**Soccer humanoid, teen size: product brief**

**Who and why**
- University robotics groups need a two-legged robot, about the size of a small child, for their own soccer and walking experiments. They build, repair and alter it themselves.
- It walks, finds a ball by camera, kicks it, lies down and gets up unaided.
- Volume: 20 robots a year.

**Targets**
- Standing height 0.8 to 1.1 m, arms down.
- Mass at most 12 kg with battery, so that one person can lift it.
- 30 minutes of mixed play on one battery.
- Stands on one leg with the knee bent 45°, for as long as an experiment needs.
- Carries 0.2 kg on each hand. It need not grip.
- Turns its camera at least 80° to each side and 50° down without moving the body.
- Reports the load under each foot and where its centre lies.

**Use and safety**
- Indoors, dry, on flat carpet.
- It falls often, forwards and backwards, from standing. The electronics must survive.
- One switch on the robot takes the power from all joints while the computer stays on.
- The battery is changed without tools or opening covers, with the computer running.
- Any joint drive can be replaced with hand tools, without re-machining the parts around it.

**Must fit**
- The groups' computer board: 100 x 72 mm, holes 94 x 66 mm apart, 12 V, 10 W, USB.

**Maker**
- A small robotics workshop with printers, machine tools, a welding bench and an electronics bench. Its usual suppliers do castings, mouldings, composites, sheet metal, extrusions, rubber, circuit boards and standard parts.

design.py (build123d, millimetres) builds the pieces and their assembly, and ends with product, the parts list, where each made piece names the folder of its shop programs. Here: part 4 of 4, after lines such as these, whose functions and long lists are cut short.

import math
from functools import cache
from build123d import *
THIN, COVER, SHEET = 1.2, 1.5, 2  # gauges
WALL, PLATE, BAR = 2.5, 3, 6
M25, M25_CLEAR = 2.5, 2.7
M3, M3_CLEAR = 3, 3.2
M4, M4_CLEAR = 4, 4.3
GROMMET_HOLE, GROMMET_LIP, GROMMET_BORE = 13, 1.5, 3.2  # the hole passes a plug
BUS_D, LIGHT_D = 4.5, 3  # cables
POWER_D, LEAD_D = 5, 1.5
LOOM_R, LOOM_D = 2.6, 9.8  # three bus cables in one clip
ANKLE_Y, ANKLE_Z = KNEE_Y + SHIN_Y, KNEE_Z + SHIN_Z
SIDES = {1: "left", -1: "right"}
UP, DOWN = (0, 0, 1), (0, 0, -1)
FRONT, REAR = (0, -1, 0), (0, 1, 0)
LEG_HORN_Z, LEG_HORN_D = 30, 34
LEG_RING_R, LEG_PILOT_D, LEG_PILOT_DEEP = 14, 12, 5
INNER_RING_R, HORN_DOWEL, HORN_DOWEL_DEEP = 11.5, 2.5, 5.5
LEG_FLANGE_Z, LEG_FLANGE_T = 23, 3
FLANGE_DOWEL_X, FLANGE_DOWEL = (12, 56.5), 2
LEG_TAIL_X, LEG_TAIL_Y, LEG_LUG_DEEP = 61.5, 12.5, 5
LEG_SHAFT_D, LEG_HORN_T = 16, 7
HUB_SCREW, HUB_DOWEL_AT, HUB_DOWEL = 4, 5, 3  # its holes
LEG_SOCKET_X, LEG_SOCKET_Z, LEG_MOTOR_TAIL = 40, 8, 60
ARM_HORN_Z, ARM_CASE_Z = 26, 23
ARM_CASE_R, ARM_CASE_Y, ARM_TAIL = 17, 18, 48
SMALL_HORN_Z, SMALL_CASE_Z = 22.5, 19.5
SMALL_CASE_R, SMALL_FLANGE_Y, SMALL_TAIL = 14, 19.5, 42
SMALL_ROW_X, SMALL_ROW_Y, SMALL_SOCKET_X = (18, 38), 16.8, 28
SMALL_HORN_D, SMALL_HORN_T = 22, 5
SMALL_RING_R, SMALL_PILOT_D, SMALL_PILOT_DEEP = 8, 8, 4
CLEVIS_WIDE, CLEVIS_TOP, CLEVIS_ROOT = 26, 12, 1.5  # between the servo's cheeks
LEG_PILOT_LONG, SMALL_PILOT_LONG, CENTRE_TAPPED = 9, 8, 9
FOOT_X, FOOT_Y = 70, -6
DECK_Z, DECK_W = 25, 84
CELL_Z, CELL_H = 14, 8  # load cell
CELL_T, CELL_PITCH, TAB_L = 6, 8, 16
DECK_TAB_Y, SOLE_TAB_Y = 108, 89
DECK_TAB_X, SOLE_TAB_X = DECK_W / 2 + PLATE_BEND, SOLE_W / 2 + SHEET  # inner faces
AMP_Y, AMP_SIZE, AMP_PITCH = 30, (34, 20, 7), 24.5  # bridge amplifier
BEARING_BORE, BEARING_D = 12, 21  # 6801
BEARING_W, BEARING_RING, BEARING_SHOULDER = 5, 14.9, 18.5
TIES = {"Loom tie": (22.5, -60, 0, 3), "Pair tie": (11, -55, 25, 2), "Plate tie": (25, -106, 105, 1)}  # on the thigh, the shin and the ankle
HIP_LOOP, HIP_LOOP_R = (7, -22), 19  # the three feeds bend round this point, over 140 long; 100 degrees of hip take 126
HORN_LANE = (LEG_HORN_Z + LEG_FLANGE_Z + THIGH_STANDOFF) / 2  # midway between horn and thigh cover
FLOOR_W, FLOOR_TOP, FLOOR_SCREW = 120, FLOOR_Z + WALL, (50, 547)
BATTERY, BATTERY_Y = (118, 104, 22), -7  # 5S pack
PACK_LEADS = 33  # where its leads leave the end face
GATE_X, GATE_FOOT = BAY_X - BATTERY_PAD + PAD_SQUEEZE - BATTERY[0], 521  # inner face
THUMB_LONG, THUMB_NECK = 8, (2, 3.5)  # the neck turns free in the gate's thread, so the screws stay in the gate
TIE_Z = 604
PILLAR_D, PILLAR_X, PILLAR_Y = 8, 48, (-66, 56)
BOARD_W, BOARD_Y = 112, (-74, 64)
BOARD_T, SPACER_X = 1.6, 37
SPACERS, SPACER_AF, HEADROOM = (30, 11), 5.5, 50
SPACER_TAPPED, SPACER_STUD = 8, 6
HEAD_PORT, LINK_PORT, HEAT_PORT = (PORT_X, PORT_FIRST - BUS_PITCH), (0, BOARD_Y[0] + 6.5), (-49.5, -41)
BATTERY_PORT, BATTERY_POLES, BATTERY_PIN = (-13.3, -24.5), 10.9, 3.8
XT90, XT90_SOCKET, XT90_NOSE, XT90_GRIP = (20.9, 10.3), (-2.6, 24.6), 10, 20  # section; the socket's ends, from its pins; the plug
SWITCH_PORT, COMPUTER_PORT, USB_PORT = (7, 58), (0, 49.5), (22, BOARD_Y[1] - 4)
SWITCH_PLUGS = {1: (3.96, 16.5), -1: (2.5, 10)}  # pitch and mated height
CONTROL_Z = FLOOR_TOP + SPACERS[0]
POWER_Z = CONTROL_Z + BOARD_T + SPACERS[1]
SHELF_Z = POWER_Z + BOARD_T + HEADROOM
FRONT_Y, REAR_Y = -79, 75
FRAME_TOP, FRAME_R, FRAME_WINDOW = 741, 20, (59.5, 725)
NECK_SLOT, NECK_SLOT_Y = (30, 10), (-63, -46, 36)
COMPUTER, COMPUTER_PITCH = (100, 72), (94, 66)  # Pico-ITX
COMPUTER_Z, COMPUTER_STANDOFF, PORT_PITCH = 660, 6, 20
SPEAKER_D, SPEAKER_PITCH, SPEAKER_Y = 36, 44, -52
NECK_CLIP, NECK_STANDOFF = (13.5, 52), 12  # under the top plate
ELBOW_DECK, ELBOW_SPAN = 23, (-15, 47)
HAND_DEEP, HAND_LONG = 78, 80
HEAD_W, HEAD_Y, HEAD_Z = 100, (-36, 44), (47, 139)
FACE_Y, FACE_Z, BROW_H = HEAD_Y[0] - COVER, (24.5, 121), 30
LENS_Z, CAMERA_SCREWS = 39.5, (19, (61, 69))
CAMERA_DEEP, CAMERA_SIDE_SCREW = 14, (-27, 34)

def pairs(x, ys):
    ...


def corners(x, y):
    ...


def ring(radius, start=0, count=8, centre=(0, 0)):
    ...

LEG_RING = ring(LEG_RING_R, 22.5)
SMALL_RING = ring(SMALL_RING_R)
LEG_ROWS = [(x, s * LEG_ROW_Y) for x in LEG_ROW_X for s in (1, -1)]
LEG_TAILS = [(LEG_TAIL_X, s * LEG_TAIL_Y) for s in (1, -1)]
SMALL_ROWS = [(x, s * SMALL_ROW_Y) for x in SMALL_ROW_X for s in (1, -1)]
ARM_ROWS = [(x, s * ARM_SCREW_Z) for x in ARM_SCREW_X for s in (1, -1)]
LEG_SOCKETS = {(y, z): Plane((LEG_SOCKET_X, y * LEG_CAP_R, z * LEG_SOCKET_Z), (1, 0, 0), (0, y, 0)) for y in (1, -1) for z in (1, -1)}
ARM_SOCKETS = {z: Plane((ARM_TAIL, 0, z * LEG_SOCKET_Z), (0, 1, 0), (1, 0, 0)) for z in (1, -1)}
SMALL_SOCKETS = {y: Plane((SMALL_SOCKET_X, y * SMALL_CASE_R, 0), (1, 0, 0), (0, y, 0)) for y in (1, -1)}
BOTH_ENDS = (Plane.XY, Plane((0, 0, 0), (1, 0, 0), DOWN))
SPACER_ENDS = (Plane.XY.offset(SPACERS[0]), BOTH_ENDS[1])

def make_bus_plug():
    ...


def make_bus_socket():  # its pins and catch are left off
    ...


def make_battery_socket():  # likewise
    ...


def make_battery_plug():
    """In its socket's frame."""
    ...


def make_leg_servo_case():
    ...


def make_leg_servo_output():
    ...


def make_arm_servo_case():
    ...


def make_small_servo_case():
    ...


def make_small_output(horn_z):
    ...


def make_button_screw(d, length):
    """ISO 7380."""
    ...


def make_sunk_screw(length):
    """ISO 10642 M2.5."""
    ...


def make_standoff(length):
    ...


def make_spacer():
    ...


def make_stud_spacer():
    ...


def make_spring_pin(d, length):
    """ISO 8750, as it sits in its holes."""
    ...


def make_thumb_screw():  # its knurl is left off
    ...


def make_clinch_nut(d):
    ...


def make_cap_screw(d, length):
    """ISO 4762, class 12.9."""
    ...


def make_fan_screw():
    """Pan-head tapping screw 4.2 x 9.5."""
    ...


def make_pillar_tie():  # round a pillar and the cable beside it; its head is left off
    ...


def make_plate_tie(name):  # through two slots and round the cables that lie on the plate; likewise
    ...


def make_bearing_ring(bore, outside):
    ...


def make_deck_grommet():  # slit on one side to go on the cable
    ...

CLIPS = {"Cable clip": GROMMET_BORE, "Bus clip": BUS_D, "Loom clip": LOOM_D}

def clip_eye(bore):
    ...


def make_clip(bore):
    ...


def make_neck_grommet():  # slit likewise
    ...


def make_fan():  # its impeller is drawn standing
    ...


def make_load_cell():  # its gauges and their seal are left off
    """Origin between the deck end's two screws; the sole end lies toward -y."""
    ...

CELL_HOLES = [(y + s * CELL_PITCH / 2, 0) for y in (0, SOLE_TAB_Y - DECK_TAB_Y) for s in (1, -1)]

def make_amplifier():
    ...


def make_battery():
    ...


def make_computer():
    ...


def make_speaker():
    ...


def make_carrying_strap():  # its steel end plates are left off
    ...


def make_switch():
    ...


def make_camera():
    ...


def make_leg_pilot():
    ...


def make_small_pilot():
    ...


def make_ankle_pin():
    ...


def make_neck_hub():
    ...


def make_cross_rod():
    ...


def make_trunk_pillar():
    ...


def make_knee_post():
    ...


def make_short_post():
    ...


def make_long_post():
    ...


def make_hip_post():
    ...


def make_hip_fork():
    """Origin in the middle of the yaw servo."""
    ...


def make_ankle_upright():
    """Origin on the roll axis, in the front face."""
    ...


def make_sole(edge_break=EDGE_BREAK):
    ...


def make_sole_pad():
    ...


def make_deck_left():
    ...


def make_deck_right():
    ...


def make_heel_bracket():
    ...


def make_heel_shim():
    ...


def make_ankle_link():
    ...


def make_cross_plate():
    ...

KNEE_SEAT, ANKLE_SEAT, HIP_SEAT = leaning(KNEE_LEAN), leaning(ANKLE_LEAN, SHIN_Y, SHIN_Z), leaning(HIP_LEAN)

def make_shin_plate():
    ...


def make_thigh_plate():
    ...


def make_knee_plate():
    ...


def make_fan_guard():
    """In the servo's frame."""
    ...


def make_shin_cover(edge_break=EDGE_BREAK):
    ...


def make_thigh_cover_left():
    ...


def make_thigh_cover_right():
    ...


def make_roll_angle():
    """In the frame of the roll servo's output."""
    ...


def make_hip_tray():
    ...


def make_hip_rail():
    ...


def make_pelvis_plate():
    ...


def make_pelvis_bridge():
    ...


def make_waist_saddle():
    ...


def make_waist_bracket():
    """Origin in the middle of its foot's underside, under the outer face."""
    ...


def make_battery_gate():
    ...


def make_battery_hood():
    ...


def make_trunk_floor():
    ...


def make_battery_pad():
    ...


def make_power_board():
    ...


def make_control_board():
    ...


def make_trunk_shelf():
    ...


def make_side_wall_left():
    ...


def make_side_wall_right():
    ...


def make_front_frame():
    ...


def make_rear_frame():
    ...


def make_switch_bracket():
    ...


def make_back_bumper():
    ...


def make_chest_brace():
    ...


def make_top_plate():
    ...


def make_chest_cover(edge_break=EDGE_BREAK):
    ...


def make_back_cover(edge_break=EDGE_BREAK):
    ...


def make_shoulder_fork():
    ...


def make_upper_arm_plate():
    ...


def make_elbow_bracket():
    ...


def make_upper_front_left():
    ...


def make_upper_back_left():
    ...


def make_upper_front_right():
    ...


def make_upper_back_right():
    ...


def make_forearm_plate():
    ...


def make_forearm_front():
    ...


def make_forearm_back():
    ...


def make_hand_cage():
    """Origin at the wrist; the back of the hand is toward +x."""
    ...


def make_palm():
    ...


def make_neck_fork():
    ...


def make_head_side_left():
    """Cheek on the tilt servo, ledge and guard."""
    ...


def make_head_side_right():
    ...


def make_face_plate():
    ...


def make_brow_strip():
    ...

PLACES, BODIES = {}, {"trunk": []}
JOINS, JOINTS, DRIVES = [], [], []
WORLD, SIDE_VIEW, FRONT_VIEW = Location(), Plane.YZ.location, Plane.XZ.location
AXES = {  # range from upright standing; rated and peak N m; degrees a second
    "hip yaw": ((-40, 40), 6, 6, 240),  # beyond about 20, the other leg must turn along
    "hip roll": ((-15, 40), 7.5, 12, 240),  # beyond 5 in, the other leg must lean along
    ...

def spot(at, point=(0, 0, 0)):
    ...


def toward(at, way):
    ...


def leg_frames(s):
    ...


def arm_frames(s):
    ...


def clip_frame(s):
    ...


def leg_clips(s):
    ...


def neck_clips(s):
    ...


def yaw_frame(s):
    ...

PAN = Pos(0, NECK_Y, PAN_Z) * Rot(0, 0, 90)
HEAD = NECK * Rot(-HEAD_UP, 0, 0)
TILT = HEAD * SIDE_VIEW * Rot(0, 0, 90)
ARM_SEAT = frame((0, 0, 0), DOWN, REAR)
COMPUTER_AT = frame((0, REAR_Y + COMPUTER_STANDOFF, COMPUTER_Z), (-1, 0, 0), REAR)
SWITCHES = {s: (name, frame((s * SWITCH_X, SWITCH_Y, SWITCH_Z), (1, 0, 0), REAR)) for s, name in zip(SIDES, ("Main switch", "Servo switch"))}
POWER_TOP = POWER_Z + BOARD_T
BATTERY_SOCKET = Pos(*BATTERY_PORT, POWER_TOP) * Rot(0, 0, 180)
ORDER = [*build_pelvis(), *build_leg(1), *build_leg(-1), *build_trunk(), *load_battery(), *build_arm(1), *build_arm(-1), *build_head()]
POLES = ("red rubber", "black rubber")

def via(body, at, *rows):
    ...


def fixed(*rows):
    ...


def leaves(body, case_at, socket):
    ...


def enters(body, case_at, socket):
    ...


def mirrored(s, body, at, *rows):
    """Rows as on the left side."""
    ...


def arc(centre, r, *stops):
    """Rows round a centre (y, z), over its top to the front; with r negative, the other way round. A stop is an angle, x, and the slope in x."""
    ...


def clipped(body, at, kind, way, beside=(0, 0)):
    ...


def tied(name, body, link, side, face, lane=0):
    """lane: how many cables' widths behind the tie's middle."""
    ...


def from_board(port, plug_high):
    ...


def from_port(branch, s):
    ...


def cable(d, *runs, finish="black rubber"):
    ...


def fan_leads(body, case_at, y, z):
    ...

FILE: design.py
def leg_cables(s):
    """Three feeds a leg, each clipped or tied on both sides of every joint that it crosses.
    They lie on top of the hip rail, drop through a clip on the roll angle, and pass hip and knee on their axes, between the inner horn and the cover."""
    fork, joint, thigh, shin, foot = (f"{SIDES[s]} {link}" for link in ("hip fork", "hip cross", "thigh", "shin", "foot"))
    hip, knee, ankle, roll, heel = leg_frames(s)
    hip_case, knee_case, ankle_case = hip * SIDE_VIEW * HIP_SEAT, knee * SIDE_VIEW * KNEE_SEAT, knee * SIDE_VIEW * ANKLE_SEAT
    yaw, sole, clips = yaw_frame(s), Pos(s * FOOT_X, FOOT_Y, 0), leg_clips(s)
    amplifier, (top, near, far) = DECK_Z - PLATE - AMP_SIZE[2] / 2, ring(LOOM_R, 90, 3)  # in a loom clip: over the other two, toward its screw, away from it

    def trunk(*rows):
        return mirrored(s, "trunk", WORLD, *rows)

    def on(body, *rows):
        return mirrored(s, body, {shin: knee, foot: ankle}.get(body, hip), *rows)

    def out_of_trunk(branch, beside, *arch):
        return from_port(branch, s) + trunk(*arch) + clipped("trunk", clips["trunk"], "Loom clip", DOWN, beside)

    def past_hip(on_rail, roll_loop, on_angle, bend, lane):
        first, second, (y, z, *_) = HIP_LOOP_R - lane * BUS_D, HIP_LOOP_R + lane * BUS_D, TIES["Loom tie"]
        top, *down = arc(HIP_LOOP, first, (0, -HORN_LANE, 0), (45, -HORN_LANE, 0), (90, -HORN_LANE, 0), (130, -32, 0.08), (173, -30.5, 0.15))
        run = clipped(fork, clips["Loom clip"], "Loom clip", (-s, 0, 0), on_rail) + on(fork, *roll_loop) + clipped(joint, clips["roll"], "Loom clip", DOWN, on_angle)
        return run + on(joint, bend, top) + on(thigh, *down, *arc((y - HIP_LOOP_R, z), -second, (132, -28, 0.14))) + tied("Loom tie", thigh, hip, -s, 1, lane)

    def past_knee(above, below, lane):
        return on(thigh, above) + on(shin, below) + tied("Pair tie", shin, knee, -s, 1, lane)

    cells = [
        cable(
            LEAD_D,
            via(foot, sole, ((i * (DECK_TAB_X - CELL_T / 2), k * (SOLE_TAB_Y - TAB_L / 2), CELL_Z), (0, -k, 0)), ((i * 36, AMP_Y + k * 24, CELL_Z + 3), (0, -k, 0))),
            via(foot, sole, ((i * AMP_SIZE[0] / 2, AMP_Y + k * 5, amplifier), (-i, 0, 0))),
        )
        for i, k in corners(1, 1)
    ]
    return [
        cable(
            BUS_D,
            out_of_trunk("yaw", near, ((27, 42.5, 627), (0, 7, 2)), ((31.5, 78, 605.5), (1, 3, -7))),
            trunk(((22.5, 81.5, 506), (-4, -1, -7)), ((7.5, 73.5, 479.5), (-4, -5, -9)), ((11, 48.5, 456.5), (2, -2, -1))),
            enters("trunk", yaw, LEG_SOCKETS[s, -1]),
        ),
        cable(
            BUS_D,
            leaves("trunk", yaw, LEG_SOCKETS[-s, -1]),
            trunk(((102, 34, 464.5), (4, -5, 10)), ((92, 26.5, 494), (-7, 1, 5)), ((66, 47, 495), (-3, 6, -2))),
            clipped("trunk", clips["pelvis"], "Bus clip", REAR),
            trunk(((72.5, 98, 496), (4, 5, -2))),
            on(fork, ((34.5, 122, 84.5), (1, -3, -9)), ((23.5, 108, 61.5), (-7, -3, -4))),
            past_hip(far, [((-36, 97.5, 53), (-1, -1, 0)), ((-44.5, 63.5, 37), (2, -3, -4))], far, ((-32.5, 35.5, -14.5), (0, -5, -1)), 1),
            past_knee(((-32.5, 23, -128), (0, -1, -3)), ((-36, -0.5, -27), (1, 4, -8)), 0.5),
            on(shin, ((-25.5, 25.5, -83), (3, 1, -4)), ((3, 27, -88.5), (5, -1, 3)), ((12.5, 14, -64.5), (-1, -6, 8))),
            enters(shin, knee_case, LEG_SOCKETS[1, s]),
        ),
        cable(
            BUS_D,
            out_of_trunk("hip", far, ((34, 57.5, 616), (5, 10, 4)), ((47, 87, 596.5), (1, 2, -8))),
            trunk(((31, 84, 507.5), (-6, 3, -8))),
            on(fork, ((-51.5, 108, 97), (-1, 2, -7)), ((-36, 114.5, 69), (9, 1, -5))),
            clipped(fork, clips["Bus clip"], "Bus clip", (s, 0, 0)),
            on(fork, ((32, 105.5, 49.5), (2, -1, -2))),
            enters(fork, roll, LEG_SOCKETS[1, -s]),
        ),
        cable(
            BUS_D,
            leaves(fork, roll, LEG_SOCKETS[1, s]),
            on(fork, ((31.5, 90, 48), (-3, 2, 3))),
            past_hip(near, [((-38.5, 83, 50.5), (-8, -11, -1)), ((-39, 59, 38), (3, -3, -4))], near, ((-29.5, 37.5, -9), (-1, -4, -1)), 0),
            on(thigh, ((-25.5, 23, -90), (8, 1, -11)), ((3, 30, -95.5), (9, 4, 6)), ((11, 33, -61), (-1, -3, 9))),
            enters(thigh, hip_case, LEG_SOCKETS[1, s]),
        ),
        cable(
            BUS_D,
            out_of_trunk("ankle", top, ((30.5, 46.5, 622), (1, 6, 3)), ((36.5, 85.5, 597.5), (0, 5, -11))),
            trunk(((63, 90, 516), (8, -1, -4))),
            on(fork, ((43.5, 99, 103), (2, 0, -5)), ((31.5, 98.5, 68), (-8, 0, -5))),
            past_hip(top, [((-37, 88.5, 55), (-3, -7, 1)), ((-38, 56, 41.5), (2, -8, -9))], top, ((-31.5, 42, -2.5), (-1, -10, -6)), -1),
            past_knee(((-33, 11, -132), (0, -1, -5)), ((-36, -5.5, -30), (1, 4, -9)), -0.5),
            on(shin, ((-28, 21, -83), (4, 2, -7)), ((-1.5, 20, -99.5), (6, -3, -4))),
            enters(shin, ankle_case, LEG_SOCKETS[-1, s]),
        ),
        cable(
            BUS_D,
            leaves(shin, ankle_case, LEG_SOCKETS[-1, -s]),
            on(shin, ((-15, 13.5, -108), (-10, 8, 1))),
            tied("Plate tie", shin, knee, -s, -1),
            on(foot, ((-15.5, 90.5, 88), (-5, 11, -1)), ((-25.5, 115.5, 56.5), (1, 0, -7))),
            clipped(foot, clips["heel"], "Bus clip", (s, 0, 0)),
            on(foot, ((24, 107, 40), (10, -5, 4)), ((38.5, 85.5, 42), (1, -4, -2))),
            enters(foot, heel, LEG_SOCKETS[1, s]),
        ),
        cable(
            LIGHT_D,
            leaves(foot, heel, LEG_SOCKETS[1, -s]),
            on(foot, ((53, 90, 41.5), (12, -1, 2)), ((72, 88, 19.5), (1, -1, -12)), ((75.5, 84.5, -19), (-5, -2, -8)), ((46, 76, -25), (-9, -2, -5))),
            via(foot, heel, ((LEG_SOCKET_X, DECK_Z - PLATE / 2 - ANKLE_Z, s * LEG_SOCKET_Z), FRONT)),
            on(foot, ((36.5, 60.5, -51), (-3, -10, -1))),
            via(foot, sole, ((s * 6, AMP_Y + AMP_SIZE[1] / 2, amplifier), FRONT)),
        ),
        *cells,
        *fan_leads(thigh, hip_case, -1, -s),
        *fan_leads(shin, knee_case, -1, -s),
        *fan_leads(shin, ankle_case, 1, -s),
    ]


def arm_cables(s):
    arm, (shoulder, upper, elbow, _) = f"{SIDES[s]} upper arm", arm_frames(s)
    pillar = (PILLAR_X + (PILLAR_D + LIGHT_D) / 2, PILLAR_Y[1])
    to_pillar = mirrored(s, "trunk", WORLD, ((35, 18, 625.5), (4, 5, 7)), ((51.5, 46.5, 630), (3, 7, -5)), ((*pillar, TIE_Z + 4), DOWN), ((*pillar, TIE_Z - 1), DOWN))
    under_wall = mirrored(s, "trunk", WORLD, ((65, 56, 587), (2, 0.3, -2)), ((86, 66, 560), (2, 1, 0)), ((104, 76, 590), UP))
    over_cover = mirrored(s, arm, upper, ((-27, 55, -30), UP), ((-27, 43, -15), FRONT), ((-24, 28.5, -27), (0, -1, -2)))
    in_clip = clipped(arm, clip_frame(s), "Cable clip", toward(upper, DOWN))
    to_servo = mirrored(s, arm, upper, ((-21, 27, -64), (1, 0, -2)), ((-6, 21, -77), (1, -1.5, 0)))
    return [
        cable(LIGHT_D, from_port("shoulder", s), mirrored(s, "trunk", WORLD, ((39, -25, 643), (4, -1, 9))), enters("trunk", shoulder, LEG_SOCKETS[-1, -s])),
        cable(LIGHT_D, from_port("arm", s), to_pillar, under_wall, over_cover, in_clip, to_servo, enters(arm, upper * ARM_SEAT, ARM_SOCKETS[1])),
        cable(LIGHT_D, leaves(arm, upper * ARM_SEAT, ARM_SOCKETS[-1]), via(arm, elbow, ((0, SMALL_SOCKET_X, ELBOW_DECK + 12), DOWN)), enters(arm, elbow * SIDE_VIEW, SMALL_SOCKETS[1])),
    ]


def computer_port(k, edge):
    """Into a port on the upper (1) or lower (-1) edge."""
    return via("trunk", COMPUTER_AT, ((-k * PORT_PITCH / 2, edge * COMPUTER[1] / 2, BOARD_T + 4), (0, -edge, 0)))


def up_the_neck(s):
    """From a clip under the top plate, through the grommet and a free loop, to a clip on the head."""
    (under_plate, on_ledge), x = neck_clips(s), NECK_CLIP[0] - clip_eye(GROMMET_BORE)[0]
    through = mirrored(s, "trunk", WORLD, ((5, 40, 731), (0, -1, 1)), ((x, NECK_SLOT_Y[-1], FRAME_TOP), UP), ((11, 58.5, 765.5), (1, 3, 1)))
    loop = mirrored(s, "head", HEAD, ((30.5, 103, 26.5), (7, 1, 9)), ((48, 66.5, 54), (-1, -8, 0)))  # over 155 long; the head's range takes 143
    return clipped("trunk", under_plate, "Cable clip", FRONT) + through + loop + clipped("head", on_ledge, "Cable clip", (-s, 0, 0))

def trunk_cables():
    middle, inward = FLOOR_TOP + BATTERY[2] / 2, (1, 0, 0)
    leads, link = [], ((BOARD_Y[0], POWER_Z, FRONT), (BOARD_Y[0] - 7, (POWER_Z + CONTROL_Z) / 2, DOWN), (BOARD_Y[0], CONTROL_Z, REAR))
    over_gate = (((-70, -19.5, 585.5), (-3, 3, -2)), ((-72.5, 4, 570.5), (1, 6, -4)), ((-71.5, 21.5, 557), (1, 3, -2)))
    for k, colour in zip(SIDES, POLES):
        hood = via("trunk", BATTERY_SOCKET, ((XT90_SOCKET[1] + XT90_GRIP, -k * BATTERY_POLES / 2, XT90[1] / 2), (1, 0, 0)))
        loop = via("trunk", Pos(0, k * BATTERY_POLES / 2, 0), *over_gate, ((GATE_X, PACK_LEADS, middle), (3, 2, -1)))
        leads.append(cable(POWER_D, hood, loop, finish=colour))
        for s, (_, at) in SWITCHES.items():  # long enough to be plugged in with the bracket held aside
            slack = mirrored(s, "trunk", Pos(k * 1.5, 0, 0), ((3.5, 50.5, 612.5), (2, -1, 12)), ((17, 70, 616), (2, 3, -9)), ((16.5, 71, 600), (-1, 2, -11)))
            pitch, high = SWITCH_PLUGS[s]
            leads.append(cable(LEAD_D, from_board((s * SWITCH_PORT[0] + k * pitch / 2, SWITCH_PORT[1]), high), slack, via("trunk", at, ((k * 3.5, 0, -17), UP))))
        speaker = fixed(((k, SPEAKER_Y + SPEAKER_D / 2, SHELF_Z + 8), REAR), ((k - 10, 45, 700), (0, 1, 1)), ((k - 10, REAR_Y, 715), REAR))
        leads.append(cable(LEAD_D, speaker, computer_port(2 * k / PORT_PITCH - 1, 1), finish=colour))
    return [
        *leads,
        cable(LEAD_D, fixed(*(((LINK_PORT[0], y, z + BOARD_T + 2), way) for y, z, way in link))),
        cable(LEAD_D, fixed(((-BOARD_W / 2, HEAT_PORT[1], POWER_TOP + 2.5), (-1, 0, 0)), ((-74, -44, 568), DOWN), ((GATE_X, -47, middle), inward))),
        cable(LIGHT_D, from_board(COMPUTER_PORT, 12), fixed(((0.5, 61, 609), (0, 5, 1)), ((-3, 77.5, 608.5), (-4, 7, 2))), computer_port(-1, -1)),
        cable(LIGHT_D, fixed(((*USB_PORT, CONTROL_Z + BOARD_T + 1.5), REAR), ((22, 78.5, 577.5), (1, 6, 8)), ((18.5, 84.5, 600.5), (-5, 2, 9))), computer_port(1, -1)),
        cable(LIGHT_D, from_port("head", 1), fixed(((15, -7.5, 644.5), (-4, 1, 8)), ((30, 0.5, 713.5), (-3, 7, 6))), enters("trunk", PAN, SMALL_SOCKETS[-1])),
        cable(
            LIGHT_D,
            leaves("trunk", PAN, SMALL_SOCKETS[1]),
            fixed(((-31.5, 17, 725), (-2, 9, 4)), ((-34, 59, 724.5), (1, 4, 0)), ((-17, 70.5, 725.5), (5, -1, 0))),
            up_the_neck(-1),
            via("head", HEAD, ((-6.5, 42, 41), (5, -4, -6))),
            enters("head", TILT, SMALL_SOCKETS[-1]),
        ),
        cable(
            LIGHT_D,
            via("trunk", COMPUTER_AT, ((-PORT_PITCH / 2, COMPUTER[1] / 2, BOARD_T + 4), REAR)),
            fixed(((7, 74.5, 720), (-1, -6, 4))),
            up_the_neck(1),
            via("head", HEAD, ((8, 32, 49), (-0.5, -1, 0)), ((0, HEAD_Y[0] + CAMERA_DEEP, SMALL_TAIL + 4), FRONT)),
        ),
    ]


CABLES = [*trunk_cables(), *leg_cables(1), *leg_cables(-1), *arm_cables(1), *arm_cables(-1)]


# ---- Pieces

DARK, PALE = "#565c5e anodised aluminium", "#d6d4cc anodised aluminium"
FOLDED, CUT = "aluminium 5052-H32", "aluminium 6061-T6"
SERVO_CASE, GREY = "#62686b anodised aluminium", "#62686b plastic"
STANDARDS = {"Screw": "ISO7380", "Sunk screw": "ISO10642", "Cap screw": "ISO4762", "Tapping screw": "TAPPING", "Standoff": "STANDOFF", "Clinch nut": "CLINCH"}


def made(names, material, finish):
    return {name: {"folder": name.lower().replace(" ", "_"), "material": material, "finish": finish} for name in names}


def tapped(faces, points, depth, d=M25, male=False):
    return [{"male": male, "d": d, "pitch": 0.45 if d == M25 else 0.5, "from": spot(face.location, p), "to": spot(face.location, (*p, -depth))} for face in faces for p in points]


def ends(z):
    return [plane.offset(z) for plane in BOTH_ENDS]


def small_horn_threads(horn_z):
    return tapped(ends(horn_z), SMALL_RING, SMALL_HORN_T) + tapped(ends(horn_z - SMALL_PILOT_DEEP), [(0, 0)], CENTRE_TAPPED)


def servo_pieces(kind, name, grams, case, output):
    return {
        f"{kind} servo case": {"bought": name, "finish": SERVO_CASE, "material": CUT, "grams": grams[0], "threads": case},
        f"{kind} servo output": {"bought": name, "finish": PALE, "material": "aluminium 7075-T6", "grams": grams[1], "threads": output},
    }


PIECES = {
    **made(("Sole", "Deck left", "Deck right", "Heel bracket", "Knee plate", "Fan guard", "Shin cover", "Thigh cover left", "Thigh cover right", "Roll angle"), FOLDED, DARK),
    **made(("Waist saddle", "Waist bracket", "Trunk floor", "Battery gate", "Battery hood", "Switch bracket", "Trunk shelf", "Side wall left", "Side wall right", "Chest brace", "Top plate", "Chest cover", "Back cover"), FOLDED, DARK),
    **made(("Shoulder fork", "Upper arm plate", "Elbow bracket", "Forearm plate", "Forearm front cover", "Forearm back cover", "Hand cage", "Palm"), FOLDED, DARK),
    **made([f"Upper arm {face} cover {side}" for face in ("front", "back") for side in SIDES.values()], FOLDED, DARK),
    **made(("Neck fork", "Head side left", "Head side right", "Face plate", "Brow strip"), FOLDED, DARK),
    **made(("Hip tray",), FOLDED, PALE),
    **made(("Ankle link", "Cross plate", "Shin plate", "Thigh plate", "Pelvis plate", "Pelvis bridge", "Front frame", "Rear frame", "Hip fork", "Ankle upright", "Cross rod", "Trunk pillar"), CUT, DARK),
    **made(("Hip rail",), "aluminium 7075-T6", PALE),
    **made(("Knee post", "Short post", "Long post", "Hip post", "Leg pilot", "Small pilot", "Neck hub"), CUT, PALE),
    **made(("Heel shim",), "stainless steel 304", "stainless steel"),
    **made(("Ankle pin",), "stainless steel 303", "stainless steel"),
    **made(("Sole pad", "Back bumper"), "rubber", "black rubber"),
    **made(("Battery pad",), "foam", "black foam"),
    **made(("Control board", "Power board"), "FR4", "black plastic"),
    **servo_pieces(
        "Leg", "RS-485 bus servo 18.5 V 40 W 15 N m 6 A peak, steel gears, 12-bit encoder, two horns and middle hub on bearings for 1.5 kN and 40 N m of tilt", (215, 35),
        tapped(ends(LEG_FLANGE_Z), LEG_ROWS + LEG_TAILS, LEG_LUG_DEEP),
        tapped(ends(LEG_HORN_Z), LEG_RING, LEG_HORN_T) + tapped(ends(LEG_HORN_Z - LEG_PILOT_DEEP), [(0, 0)], CENTRE_TAPPED, d=M3),
    ),
    **servo_pieces(
        "Arm", "RS-485 bus servo 18.5 V 20 W 6 N m 2.4 A peak, steel gears, 12-bit encoder, two horns", (135, 15),
        tapped([Plane.XZ.offset(ARM_CASE_Y), Plane.XZ.rotated((180, 0, 0)).offset(ARM_CASE_Y)], ARM_ROWS, 6),
        small_horn_threads(ARM_HORN_Z),
    ),
    **servo_pieces(
        "Small", "RS-485 bus servo 18.5 V 15 W 5 N m 2 A peak, steel gears, 12-bit encoder, two horns", (78, 12),
        tapped(ends(SMALL_CASE_Z), SMALL_ROWS, 4.5),
        small_horn_threads(SMALL_HORN_Z),
    ),
    "Bus plug": {"bought": "keyed, latching crimp plug with strain relief, 2 x 2 poles, 3 mm pitch, high-current contacts for 16 to 20 AWG, 13 A", "finish": "#e4e0d4 plastic", "material": "PA6", "grams": 0.8},
    "Bus socket": {"bought": "upright board header for that plug, 2 x 2 poles, 3 mm pitch, high-current contacts, 13 A", "finish": "black plastic", "material": "PA6", "grams": 0.8},
    "Battery socket": {"bought": "XT90PW-M board socket", "finish": "#e0b020 plastic", "material": "PA6", "grams": 9},
    "Battery plug": {"bought": "XT90 plug with hood, on the pack's leads", "finish": "#e0b020 plastic", "material": "PA6", "grams": 8},
    "Deck grommet": {"bought": "slit grommet for a hole of 13 in 3 mm plate", "finish": "black rubber", "material": "rubber", "grams": 1},
    "Cable clip": {"bought": "lined P-clip for 3 mm cable", "finish": "stainless steel", "material": "stainless steel 304", "grams": 0.8},
    "Bus clip": {"bought": "nylon P-clip for 4.5 mm cable", "finish": "black plastic", "material": "PA6", "grams": 0.2},
    "Loom clip": {"bought": "nylon P-clip for a bundle of 10 mm", "finish": "black plastic", "material": "PA6", "grams": 0.4},
    "Neck grommet": {"bought": "slit grommet for a slot of 30 x 10 in 2.5 mm plate", "finish": "black rubber", "material": "rubber", "grams": 1.5},
    **{name: {"bought": "cable tie 2.5 x 100", "finish": "black plastic", "material": "PA6", "grams": 0.1} for name in ("Cable tie", *TIES)},
    "Fan": {"bought": "fan 40 x 10, wide range 12 to 26 V, 1 W", "finish": GREY, "material": "PBT-GF30", "grams": 14},
    "Load cell": {"bought": "beam load cell 500 N, safe to 750 N", "finish": "aluminium", "material": "aluminium 7075-T6", "grams": 6, "threads": tapped([Plane.YZ], CELL_HOLES[:2], CELL_T, M3) + tapped([Plane.YZ.offset(SOLE_TAB_X - DECK_TAB_X)], CELL_HOLES[2:], CELL_T + SOLE_TAB_X - DECK_TAB_X, M3)},
    "Bridge amplifier": {"bought": "four-channel bridge amplifier module, RS-485, 9 to 30 V, 0.3 W", "finish": "black plastic", "material": "ABS", "grams": 8, "threads": tapped([Plane.XY], pairs(AMP_PITCH / 2, [0]), AMP_SIZE[2])},
    **{name: {"bought": name.replace("Spring pin", "coiled spring pin ISO 8750"), "finish": "stainless steel", "material": "stainless steel 420"} for name in PLACES if name.startswith("Spring pin ")},
    "Bearing outer ring": {"bought": "BEARING 6801"},
    "Bearing inner ring": {"bought": "BEARING 6801"},
    "Battery": {"bought": "lithium-polymer battery 5S 18.5 V 4 Ah 25 C in a hard case, with protection, thermistor and XT90 plug", "finish": "#3c4042 plastic", "material": "PP", "grams": 520},
    "Computer": {"bought": "Pico-ITX computer 1.6 GHz, 2 GB, 60 GB drive, wireless LAN, heat sink, 12 V 10 W", "finish": "#2c4a34 plastic", "material": "FR4", "grams": 130},
    "Speaker": {"bought": "loudspeaker 36 mm, 8 ohm 1 W", "finish": "black plastic", "material": "ABS", "grams": 14},
    "Carrying strap": {"bought": "strap of nylon webbing 16 x 2, 175 long, with a riveted steel plate for an M2.5 screw at each end", "finish": "black plastic", "material": "PA6", "grams": 8},
    **{name: {"bought": "SWITCH rocker"} for name, _ in SWITCHES.values()},
    "Camera": {"bought": "USB camera with microphone, 5 V 1 W", "finish": GREY, "material": "ABS", "grams": 22, "threads": tapped([Plane.XZ.offset(-FACE_Y - COVER)], pairs(*CAMERA_SCREWS), PLATE) + tapped([Plane.YZ.offset(SMALL_CASE_Z)], [CAMERA_SIDE_SCREW], 2 * SMALL_CASE_Z)},
    "Spacer M3x30": {"bought": "hexagon spacer M3 x 30, tapped at both ends", "finish": "stainless steel", "material": "stainless steel 303", "grams": 5.3, "threads": tapped(SPACER_ENDS, [(0, 0)], SPACER_TAPPED, M3)},
    "Spacer M3x11": {
        "bought": "hexagon spacer M3 x 11, with stud and tapped hole", "finish": "stainless steel", "material": "stainless steel 303", "grams": 2.3,
        "threads": tapped([Plane.XY.offset(SPACERS[1])], [(0, 0)], SPACER_STUD, M3) + tapped([Plane.XY], [(0, 0)], SPACER_STUD, M3, True),
    },
    "Thumb screw M3x8": {
        "bought": "captive knurled thumb screw M3 x 8, necked under its head", "finish": "stainless steel", "material": "stainless steel 303", "grams": 4.5,
        "threads": tapped([Plane.XY.offset(-THUMB_NECK[1])], [(0, 0)], THUMB_LONG - THUMB_NECK[1], M3, True),
    },
    **{name: {"bought": name.replace(word, standard), "finish": "blackened steel" if word == "Cap screw" else "stainless steel"} for word, standard in STANDARDS.items() for name in PLACES if name.startswith(word + " ")},
}


def both(**angles):
    return {f"{side} {axis.replace('_', ' ')}": angle for side in SIDES.values() for axis, angle in angles.items()}


CROUCH = both(hip_pitch=25, knee=50, ankle_pitch=25, hip_roll=0, ankle_roll=0, hip_yaw=0)
SHOW = [
    {"move": {**CROUCH, "left shoulder roll": -15, "right shoulder roll": -4, "neck pan": 50, "neck tilt": 35}, "seconds": 1},
    {"move": {"neck pan": -25, "neck tilt": 55, "left hip roll": -8, "left ankle roll": 8, "left hip yaw": 8, "right hip roll": 12, "right ankle roll": -12}, "seconds": 0.9},
    {"move": {"right hip pitch": 5, "right knee": 95, "right hip yaw": -12, "left shoulder pitch": -40, "right shoulder pitch": 35, "left elbow": 35}, "seconds": 0.9},
    {"move": {"right hip pitch": 55, "right knee": 12, "right ankle pitch": -15, "right hip yaw": 0, "left shoulder pitch": 45, "right shoulder pitch": -50, "right elbow": 35, "neck tilt": 20}, "seconds": 0.5},
    {"move": {**CROUCH, **both(shoulder_pitch=0, elbow=0), "neck pan": 0}, "seconds": 1},
    {"move": {**both(hip_pitch=0, knee=0, ankle_pitch=0, shoulder_pitch=150, shoulder_roll=0, elbow=-30), "neck tilt": -10}, "seconds": 1.1},
    {"move": {**both(shoulder_pitch=0, elbow=0), "neck tilt": 0}, "seconds": 1},
]

if __name__ == "__main__":
    assembly = Compound(children=[
        *[at * make_pelvis_plate() for at in PLACES["Pelvis plate"]],  # Pelvis plate
        *[at * make_leg_servo_case() for at in PLACES["Leg servo case"]],  # Leg servo case
        *[at * make_leg_servo_output() for at in PLACES["Leg servo output"]],  # Leg servo output
        *[at * make_bus_plug() for at in PLACES["Bus plug"]],  # Bus plug
        *[at * make_pelvis_bridge() for at in PLACES["Pelvis bridge"]],  # Pelvis bridge
        *[at * make_short_post() for at in PLACES["Short post"]],  # Short post
        *[at * make_hip_fork() for at in PLACES["Hip fork"]],  # Hip fork
        *[at * make_leg_pilot() for at in PLACES["Leg pilot"]],  # Leg pilot
        *[at * make_hip_rail() for at in PLACES["Hip rail"]],  # Hip rail
        *[at * make_hip_tray() for at in PLACES["Hip tray"]],  # Hip tray
        *[at * make_shin_plate() for at in PLACES["Shin plate"]],  # Shin plate
        *[at * make_cross_rod() for at in PLACES["Cross rod"]],  # Cross rod
        *[at * make_fan_guard() for at in PLACES["Fan guard"]],  # Fan guard
        *[at * make_fan() for at in PLACES["Fan"]],  # Fan
        *[at * make_long_post() for at in PLACES["Long post"]],  # Long post
        *[at * make_ankle_link() for at in PLACES["Ankle link"]],  # Ankle link
        *[at * make_deck_left() for at in PLACES["Deck left"]],  # Deck left
        *[at * make_deck_grommet() for at in PLACES["Deck grommet"]],  # Deck grommet
        *[at * make_load_cell() for at in PLACES["Load cell"]],  # Load cell
        *[at * make_amplifier() for at in PLACES["Bridge amplifier"]],  # Bridge amplifier
        *[at * make_sole() for at in PLACES["Sole"]],  # Sole
        *[at * make_sole_pad() for at in PLACES["Sole pad"]],  # Sole pad
        *[at * make_heel_bracket() for at in PLACES["Heel bracket"]],  # Heel bracket
        *[at * make_heel_shim() for at in PLACES["Heel shim"]],  # Heel shim
        *[at * make_ankle_upright() for at in PLACES["Ankle upright"]],  # Ankle upright
        *[at * make_bearing_ring(BEARING_RING, BEARING_D) for at in PLACES["Bearing outer ring"]],  # Bearing outer ring
        *[at * make_bearing_ring(BEARING_BORE, BEARING_RING) for at in PLACES["Bearing inner ring"]],  # Bearing inner ring
        *[at * make_cross_plate() for at in PLACES["Cross plate"]],  # Cross plate
        *[at * make_ankle_pin() for at in PLACES["Ankle pin"]],  # Ankle pin
        *[at * make_knee_post() for at in PLACES["Knee post"]],  # Knee post
        *[at * make_knee_plate() for at in PLACES["Knee plate"]],  # Knee plate
        *[at * make_thigh_plate() for at in PLACES["Thigh plate"]],  # Thigh plate
        *[at * make_roll_angle() for at in PLACES["Roll angle"]],  # Roll angle
        *[at * make_hip_post() for at in PLACES["Hip post"]],  # Hip post
        *[at * make_shin_cover() for at in PLACES["Shin cover"]],  # Shin cover
        *[at * make_thigh_cover_left() for at in PLACES["Thigh cover left"]],  # Thigh cover left
        *[at * make_deck_right() for at in PLACES["Deck right"]],  # Deck right
        *[at * make_thigh_cover_right() for at in PLACES["Thigh cover right"]],  # Thigh cover right
        *[at * make_waist_saddle() for at in PLACES["Waist saddle"]],  # Waist saddle
        *[at * make_waist_bracket() for at in PLACES["Waist bracket"]],  # Waist bracket
        *[at * make_trunk_floor() for at in PLACES["Trunk floor"]],  # Trunk floor
        *[at * make_trunk_pillar() for at in PLACES["Trunk pillar"]],  # Trunk pillar
        *[at * make_battery_gate() for at in PLACES["Battery gate"]],  # Battery gate
        *[at * make_battery_pad() for at in PLACES["Battery pad"]],  # Battery pad
        *[at * make_battery() for at in PLACES["Battery"]],  # Battery
        *[at * make_battery_hood() for at in PLACES["Battery hood"]],  # Battery hood
        *[at * make_battery_socket() for at in PLACES["Battery socket"]],  # Battery socket
        *[at * make_battery_plug() for at in PLACES["Battery plug"]],  # Battery plug
        *[at * make_bus_socket() for at in PLACES["Bus socket"]],  # Bus socket
        *[at * make_control_board() for at in PLACES["Control board"]],  # Control board
        *[at * make_power_board() for at in PLACES["Power board"]],  # Power board
        *[at * make_trunk_shelf() for at in PLACES["Trunk shelf"]],  # Trunk shelf
        *[at * make_pillar_tie() for at in PLACES["Cable tie"]],  # Cable tie
        *[at * make_plate_tie("Plate tie") for at in PLACES["Plate tie"]],  # Plate tie
        *[at * make_plate_tie("Pair tie") for at in PLACES["Pair tie"]],  # Pair tie
        *[at * make_plate_tie("Loom tie") for at in PLACES["Loom tie"]],  # Loom tie
        *[at * make_speaker() for at in PLACES["Speaker"]],  # Speaker
        *[at * make_side_wall_left() for at in PLACES["Side wall left"]],  # Side wall left
        *[at * make_side_wall_right() for at in PLACES["Side wall right"]],  # Side wall right
        *[at * make_rear_frame() for at in PLACES["Rear frame"]],  # Rear frame
        *[at * make_computer() for at in PLACES["Computer"]],  # Computer
        *[at * make_front_frame() for at in PLACES["Front frame"]],  # Front frame
        *[at * make_chest_brace() for at in PLACES["Chest brace"]],  # Chest brace
        *[at * make_small_servo_case() for at in PLACES["Small servo case"]],  # Small servo case
        *[at * make_small_output(SMALL_HORN_Z) for at in PLACES["Small servo output"]],  # Small servo output
        *[at * make_top_plate() for at in PLACES["Top plate"]],  # Top plate
        *[at * make_neck_grommet() for at in PLACES["Neck grommet"]],  # Neck grommet
        *[at * make_neck_hub() for at in PLACES["Neck hub"]],  # Neck hub
        *[at * make_neck_fork() for at in PLACES["Neck fork"]],  # Neck fork
        *[at * make_chest_cover() for at in PLACES["Chest cover"]],  # Chest cover
        *[at * make_back_cover() for at in PLACES["Back cover"]],  # Back cover
        *[at * make_back_bumper() for at in PLACES["Back bumper"]],  # Back bumper
        *[at * make_carrying_strap() for at in PLACES["Carrying strap"]],  # Carrying strap
        *[at * make_switch_bracket() for at in PLACES["Switch bracket"]],  # Switch bracket
        *[at * make_switch() for at in PLACES["Main switch"]],  # Main switch
        *[at * make_switch() for at in PLACES["Servo switch"]],  # Servo switch
        *[at * make_shoulder_fork() for at in PLACES["Shoulder fork"]],  # Shoulder fork
        *[at * make_elbow_bracket() for at in PLACES["Elbow bracket"]],  # Elbow bracket
        *[at * make_clinch_nut(M25) for at in PLACES["Clinch nut M2.5"]],  # Clinch nut M2.5
        *[at * make_clinch_nut(M3) for at in PLACES["Clinch nut M3"]],  # Clinch nut M3
        *[at * make_upper_arm_plate() for at in PLACES["Upper arm plate"]],  # Upper arm plate
        *[at * make_arm_servo_case() for at in PLACES["Arm servo case"]],  # Arm servo case
        *[at * make_small_output(ARM_HORN_Z) for at in PLACES["Arm servo output"]],  # Arm servo output
        *[at * make_clip(CLIPS["Cable clip"]) for at in PLACES["Cable clip"]],  # Cable clip
        *[at * make_clip(CLIPS["Bus clip"]) for at in PLACES["Bus clip"]],  # Bus clip
        *[at * make_clip(CLIPS["Loom clip"]) for at in PLACES["Loom clip"]],  # Loom clip
        *[at * make_hand_cage() for at in PLACES["Hand cage"]],  # Hand cage
        *[at * make_palm() for at in PLACES["Palm"]],  # Palm
        *[at * make_forearm_plate() for at in PLACES["Forearm plate"]],  # Forearm plate
        *[at * make_small_pilot() for at in PLACES["Small pilot"]],  # Small pilot
        *[at * make_forearm_front() for at in PLACES["Forearm front cover"]],  # Forearm front cover
        *[at * make_forearm_back() for at in PLACES["Forearm back cover"]],  # Forearm back cover
        *[at * make_upper_front_left() for at in PLACES["Upper arm front cover left"]],  # Upper arm front cover left
        *[at * make_upper_back_left() for at in PLACES["Upper arm back cover left"]],  # Upper arm back cover left
        *[at * make_upper_front_right() for at in PLACES["Upper arm front cover right"]],  # Upper arm front cover right
        *[at * make_upper_back_right() for at in PLACES["Upper arm back cover right"]],  # Upper arm back cover right
        *[at * make_head_side_left() for at in PLACES["Head side left"]],  # Head side left
        *[at * make_head_side_right() for at in PLACES["Head side right"]],  # Head side right
        *[at * make_camera() for at in PLACES["Camera"]],  # Camera
        *[at * make_brow_strip() for at in PLACES["Brow strip"]],  # Brow strip
        *[at * make_face_plate() for at in PLACES["Face plate"]],  # Face plate
        *[at * make_cap_screw(M25, 10) for at in PLACES["Cap screw M2.5x10"]],  # Cap screw M2.5x10
        *[at * make_cap_screw(M25, 12) for at in PLACES["Cap screw M2.5x12"]],  # Cap screw M2.5x12
        *[at * make_cap_screw(M3, 8) for at in PLACES["Cap screw M3x8"]],  # Cap screw M3x8
        *[at * make_button_screw(M25, 4) for at in PLACES["Screw M2.5x4"]],  # Screw M2.5x4
        *[at * make_button_screw(M25, 5) for at in PLACES["Screw M2.5x5"]],  # Screw M2.5x5
        *[at * make_button_screw(M25, 6) for at in PLACES["Screw M2.5x6"]],  # Screw M2.5x6
        *[at * make_button_screw(M25, 8) for at in PLACES["Screw M2.5x8"]],  # Screw M2.5x8
        *[at * make_button_screw(M25, 10) for at in PLACES["Screw M2.5x10"]],  # Screw M2.5x10
        *[at * make_button_screw(M25, 12) for at in PLACES["Screw M2.5x12"]],  # Screw M2.5x12
        *[at * make_button_screw(M3, 5) for at in PLACES["Screw M3x5"]],  # Screw M3x5
        *[at * make_button_screw(M3, 6) for at in PLACES["Screw M3x6"]],  # Screw M3x6
        *[at * make_button_screw(M3, 8) for at in PLACES["Screw M3x8"]],  # Screw M3x8
        *[at * make_button_screw(M3, 16) for at in PLACES["Screw M3x16"]],  # Screw M3x16
        *[at * make_button_screw(M3, 25) for at in PLACES["Screw M3x25"]],  # Screw M3x25
        *[at * make_button_screw(M4, 12) for at in PLACES["Screw M4x12"]],  # Screw M4x12
        *[at * make_thumb_screw() for at in PLACES["Thumb screw M3x8"]],  # Thumb screw M3x8
        *[at * make_spring_pin(FLANGE_DOWEL, 6) for at in PLACES["Spring pin 2x6"]],  # Spring pin 2x6
        *[at * make_spring_pin(HORN_DOWEL, 8) for at in PLACES["Spring pin 2.5x8"]],  # Spring pin 2.5x8
        *[at * make_spring_pin(HORN_DOWEL, 12) for at in PLACES["Spring pin 2.5x12"]],  # Spring pin 2.5x12
        *[at * make_spring_pin(HUB_DOWEL, CLEVIS_WIDE) for at in PLACES["Spring pin 3x26"]],  # Spring pin 3x26
        *[at * make_stud_spacer() for at in PLACES["Spacer M3x11"]],  # Spacer M3x11
        *[at * make_spacer() for at in PLACES["Spacer M3x30"]],  # Spacer M3x30
        *[at * make_standoff(6) for at in PLACES["Standoff M2.5x6"]],  # Standoff M2.5x6
        *[at * make_standoff(12) for at in PLACES["Standoff M2.5x12"]],  # Standoff M2.5x12
        *[at * make_standoff(14) for at in PLACES["Standoff M2.5x14"]],  # Standoff M2.5x14
        *[at * make_standoff(16) for at in PLACES["Standoff M2.5x16"]],  # Standoff M2.5x16
        *[at * make_sunk_screw(5) for at in PLACES["Sunk screw M2.5x5"]],  # Sunk screw M2.5x5
        *[at * make_sunk_screw(6) for at in PLACES["Sunk screw M2.5x6"]],  # Sunk screw M2.5x6
        *[at * make_sunk_screw(14) for at in PLACES["Sunk screw M2.5x14"]],  # Sunk screw M2.5x14
        *[at * make_sunk_screw(16) for at in PLACES["Sunk screw M2.5x16"]],  # Sunk screw M2.5x16
        *[at * make_fan_screw() for at in PLACES["Tapping screw 4.2x9.5"]],  # Tapping screw 4.2x9.5
    ])

    product = {
        "name": "Teen-size soccer humanoid robot",
        "yearly": 20,
        "pieces": PIECES,
        "bodies": BODIES,
        "joins": JOINS,
        "joints": JOINTS,
        "drives": DRIVES,
        "tools": [{"on": f"Hand cage-{k + 1}", "at": spot(at, (0, 0, -HAND_LONG)), "payload_kg": 0.2} for k, at in enumerate(PLACES["Hand cage"])],  # the hands cannot grip; a load hung on each
        "balances": True,
        # Battery rail: 5S pack, 18.5 V (15 to 21), 100 A; two 10 AWG leads to its XT90 plug at the open right side; its thermistor on a lead of its own.
        # Logic rail: from the pack (3 A fuse) or the bench jack, whichever is higher, through the main switch on the back. With that off, nothing draws current.
        #   12 V, 2 A: the computer (camera and control board on its USB, speaker on its audio output), and the coils of both relays.
        #   5 V, 1 A: by the link cable to the control board (3.3 V: controller, gyro and accelerometer, RS-485, read-back of both servo rails). TVS arrays guard its USB and its bus.
        # Servo rails, left and right: 18.5 V, 38 A each at peak; a 40 A fuse, a soft start of MOSFETs and a 50 A relay in series.
        #   The servo switch on the back is the stop: it breaks the coils' current, whatever the control board does; ENABLE low does so too.
        #   The MOSFETs cut the current within 3 ms, before the contacts part.
        # Each servo holds its own driver and encoder, has no brake, and draws 0.4 A per N m. Four-core bus cables (plus, minus, RS-485) reach them, each on a blade fuse:
        #   16 AWG, 13 A plugs and sockets on 10 A, a leg: hip yaw and knee, 8.4 A; hip roll and pitch, 9.6 A; ankle pitch and roll, and the bridge amplifier with four load cells, 8.8 A;
        #   20 AWG on 5 A: each shoulder pitch, 4.8 A; each shoulder roll and elbow, 4.4 A; on 3 A: pan and tilt, 1.2 A. Each fan takes a spare socket of its servo.
        "cables": CABLES,
        "order": ORDER,
        "show": SHOW,
        "spec": {
            "grams": 10000,
            "size": [None, None, 910],
            "volts": 18.5,
            "watts": 125,  # the mean draw; 150 when it walks hard
            "run_hours": 0.5,
            "loads": [{"joint": f"left {axis}", "newton_metres": AXES[axis][2]} for axis in ("hip pitch", "knee", "ankle pitch", "shoulder roll")],
        },
    }
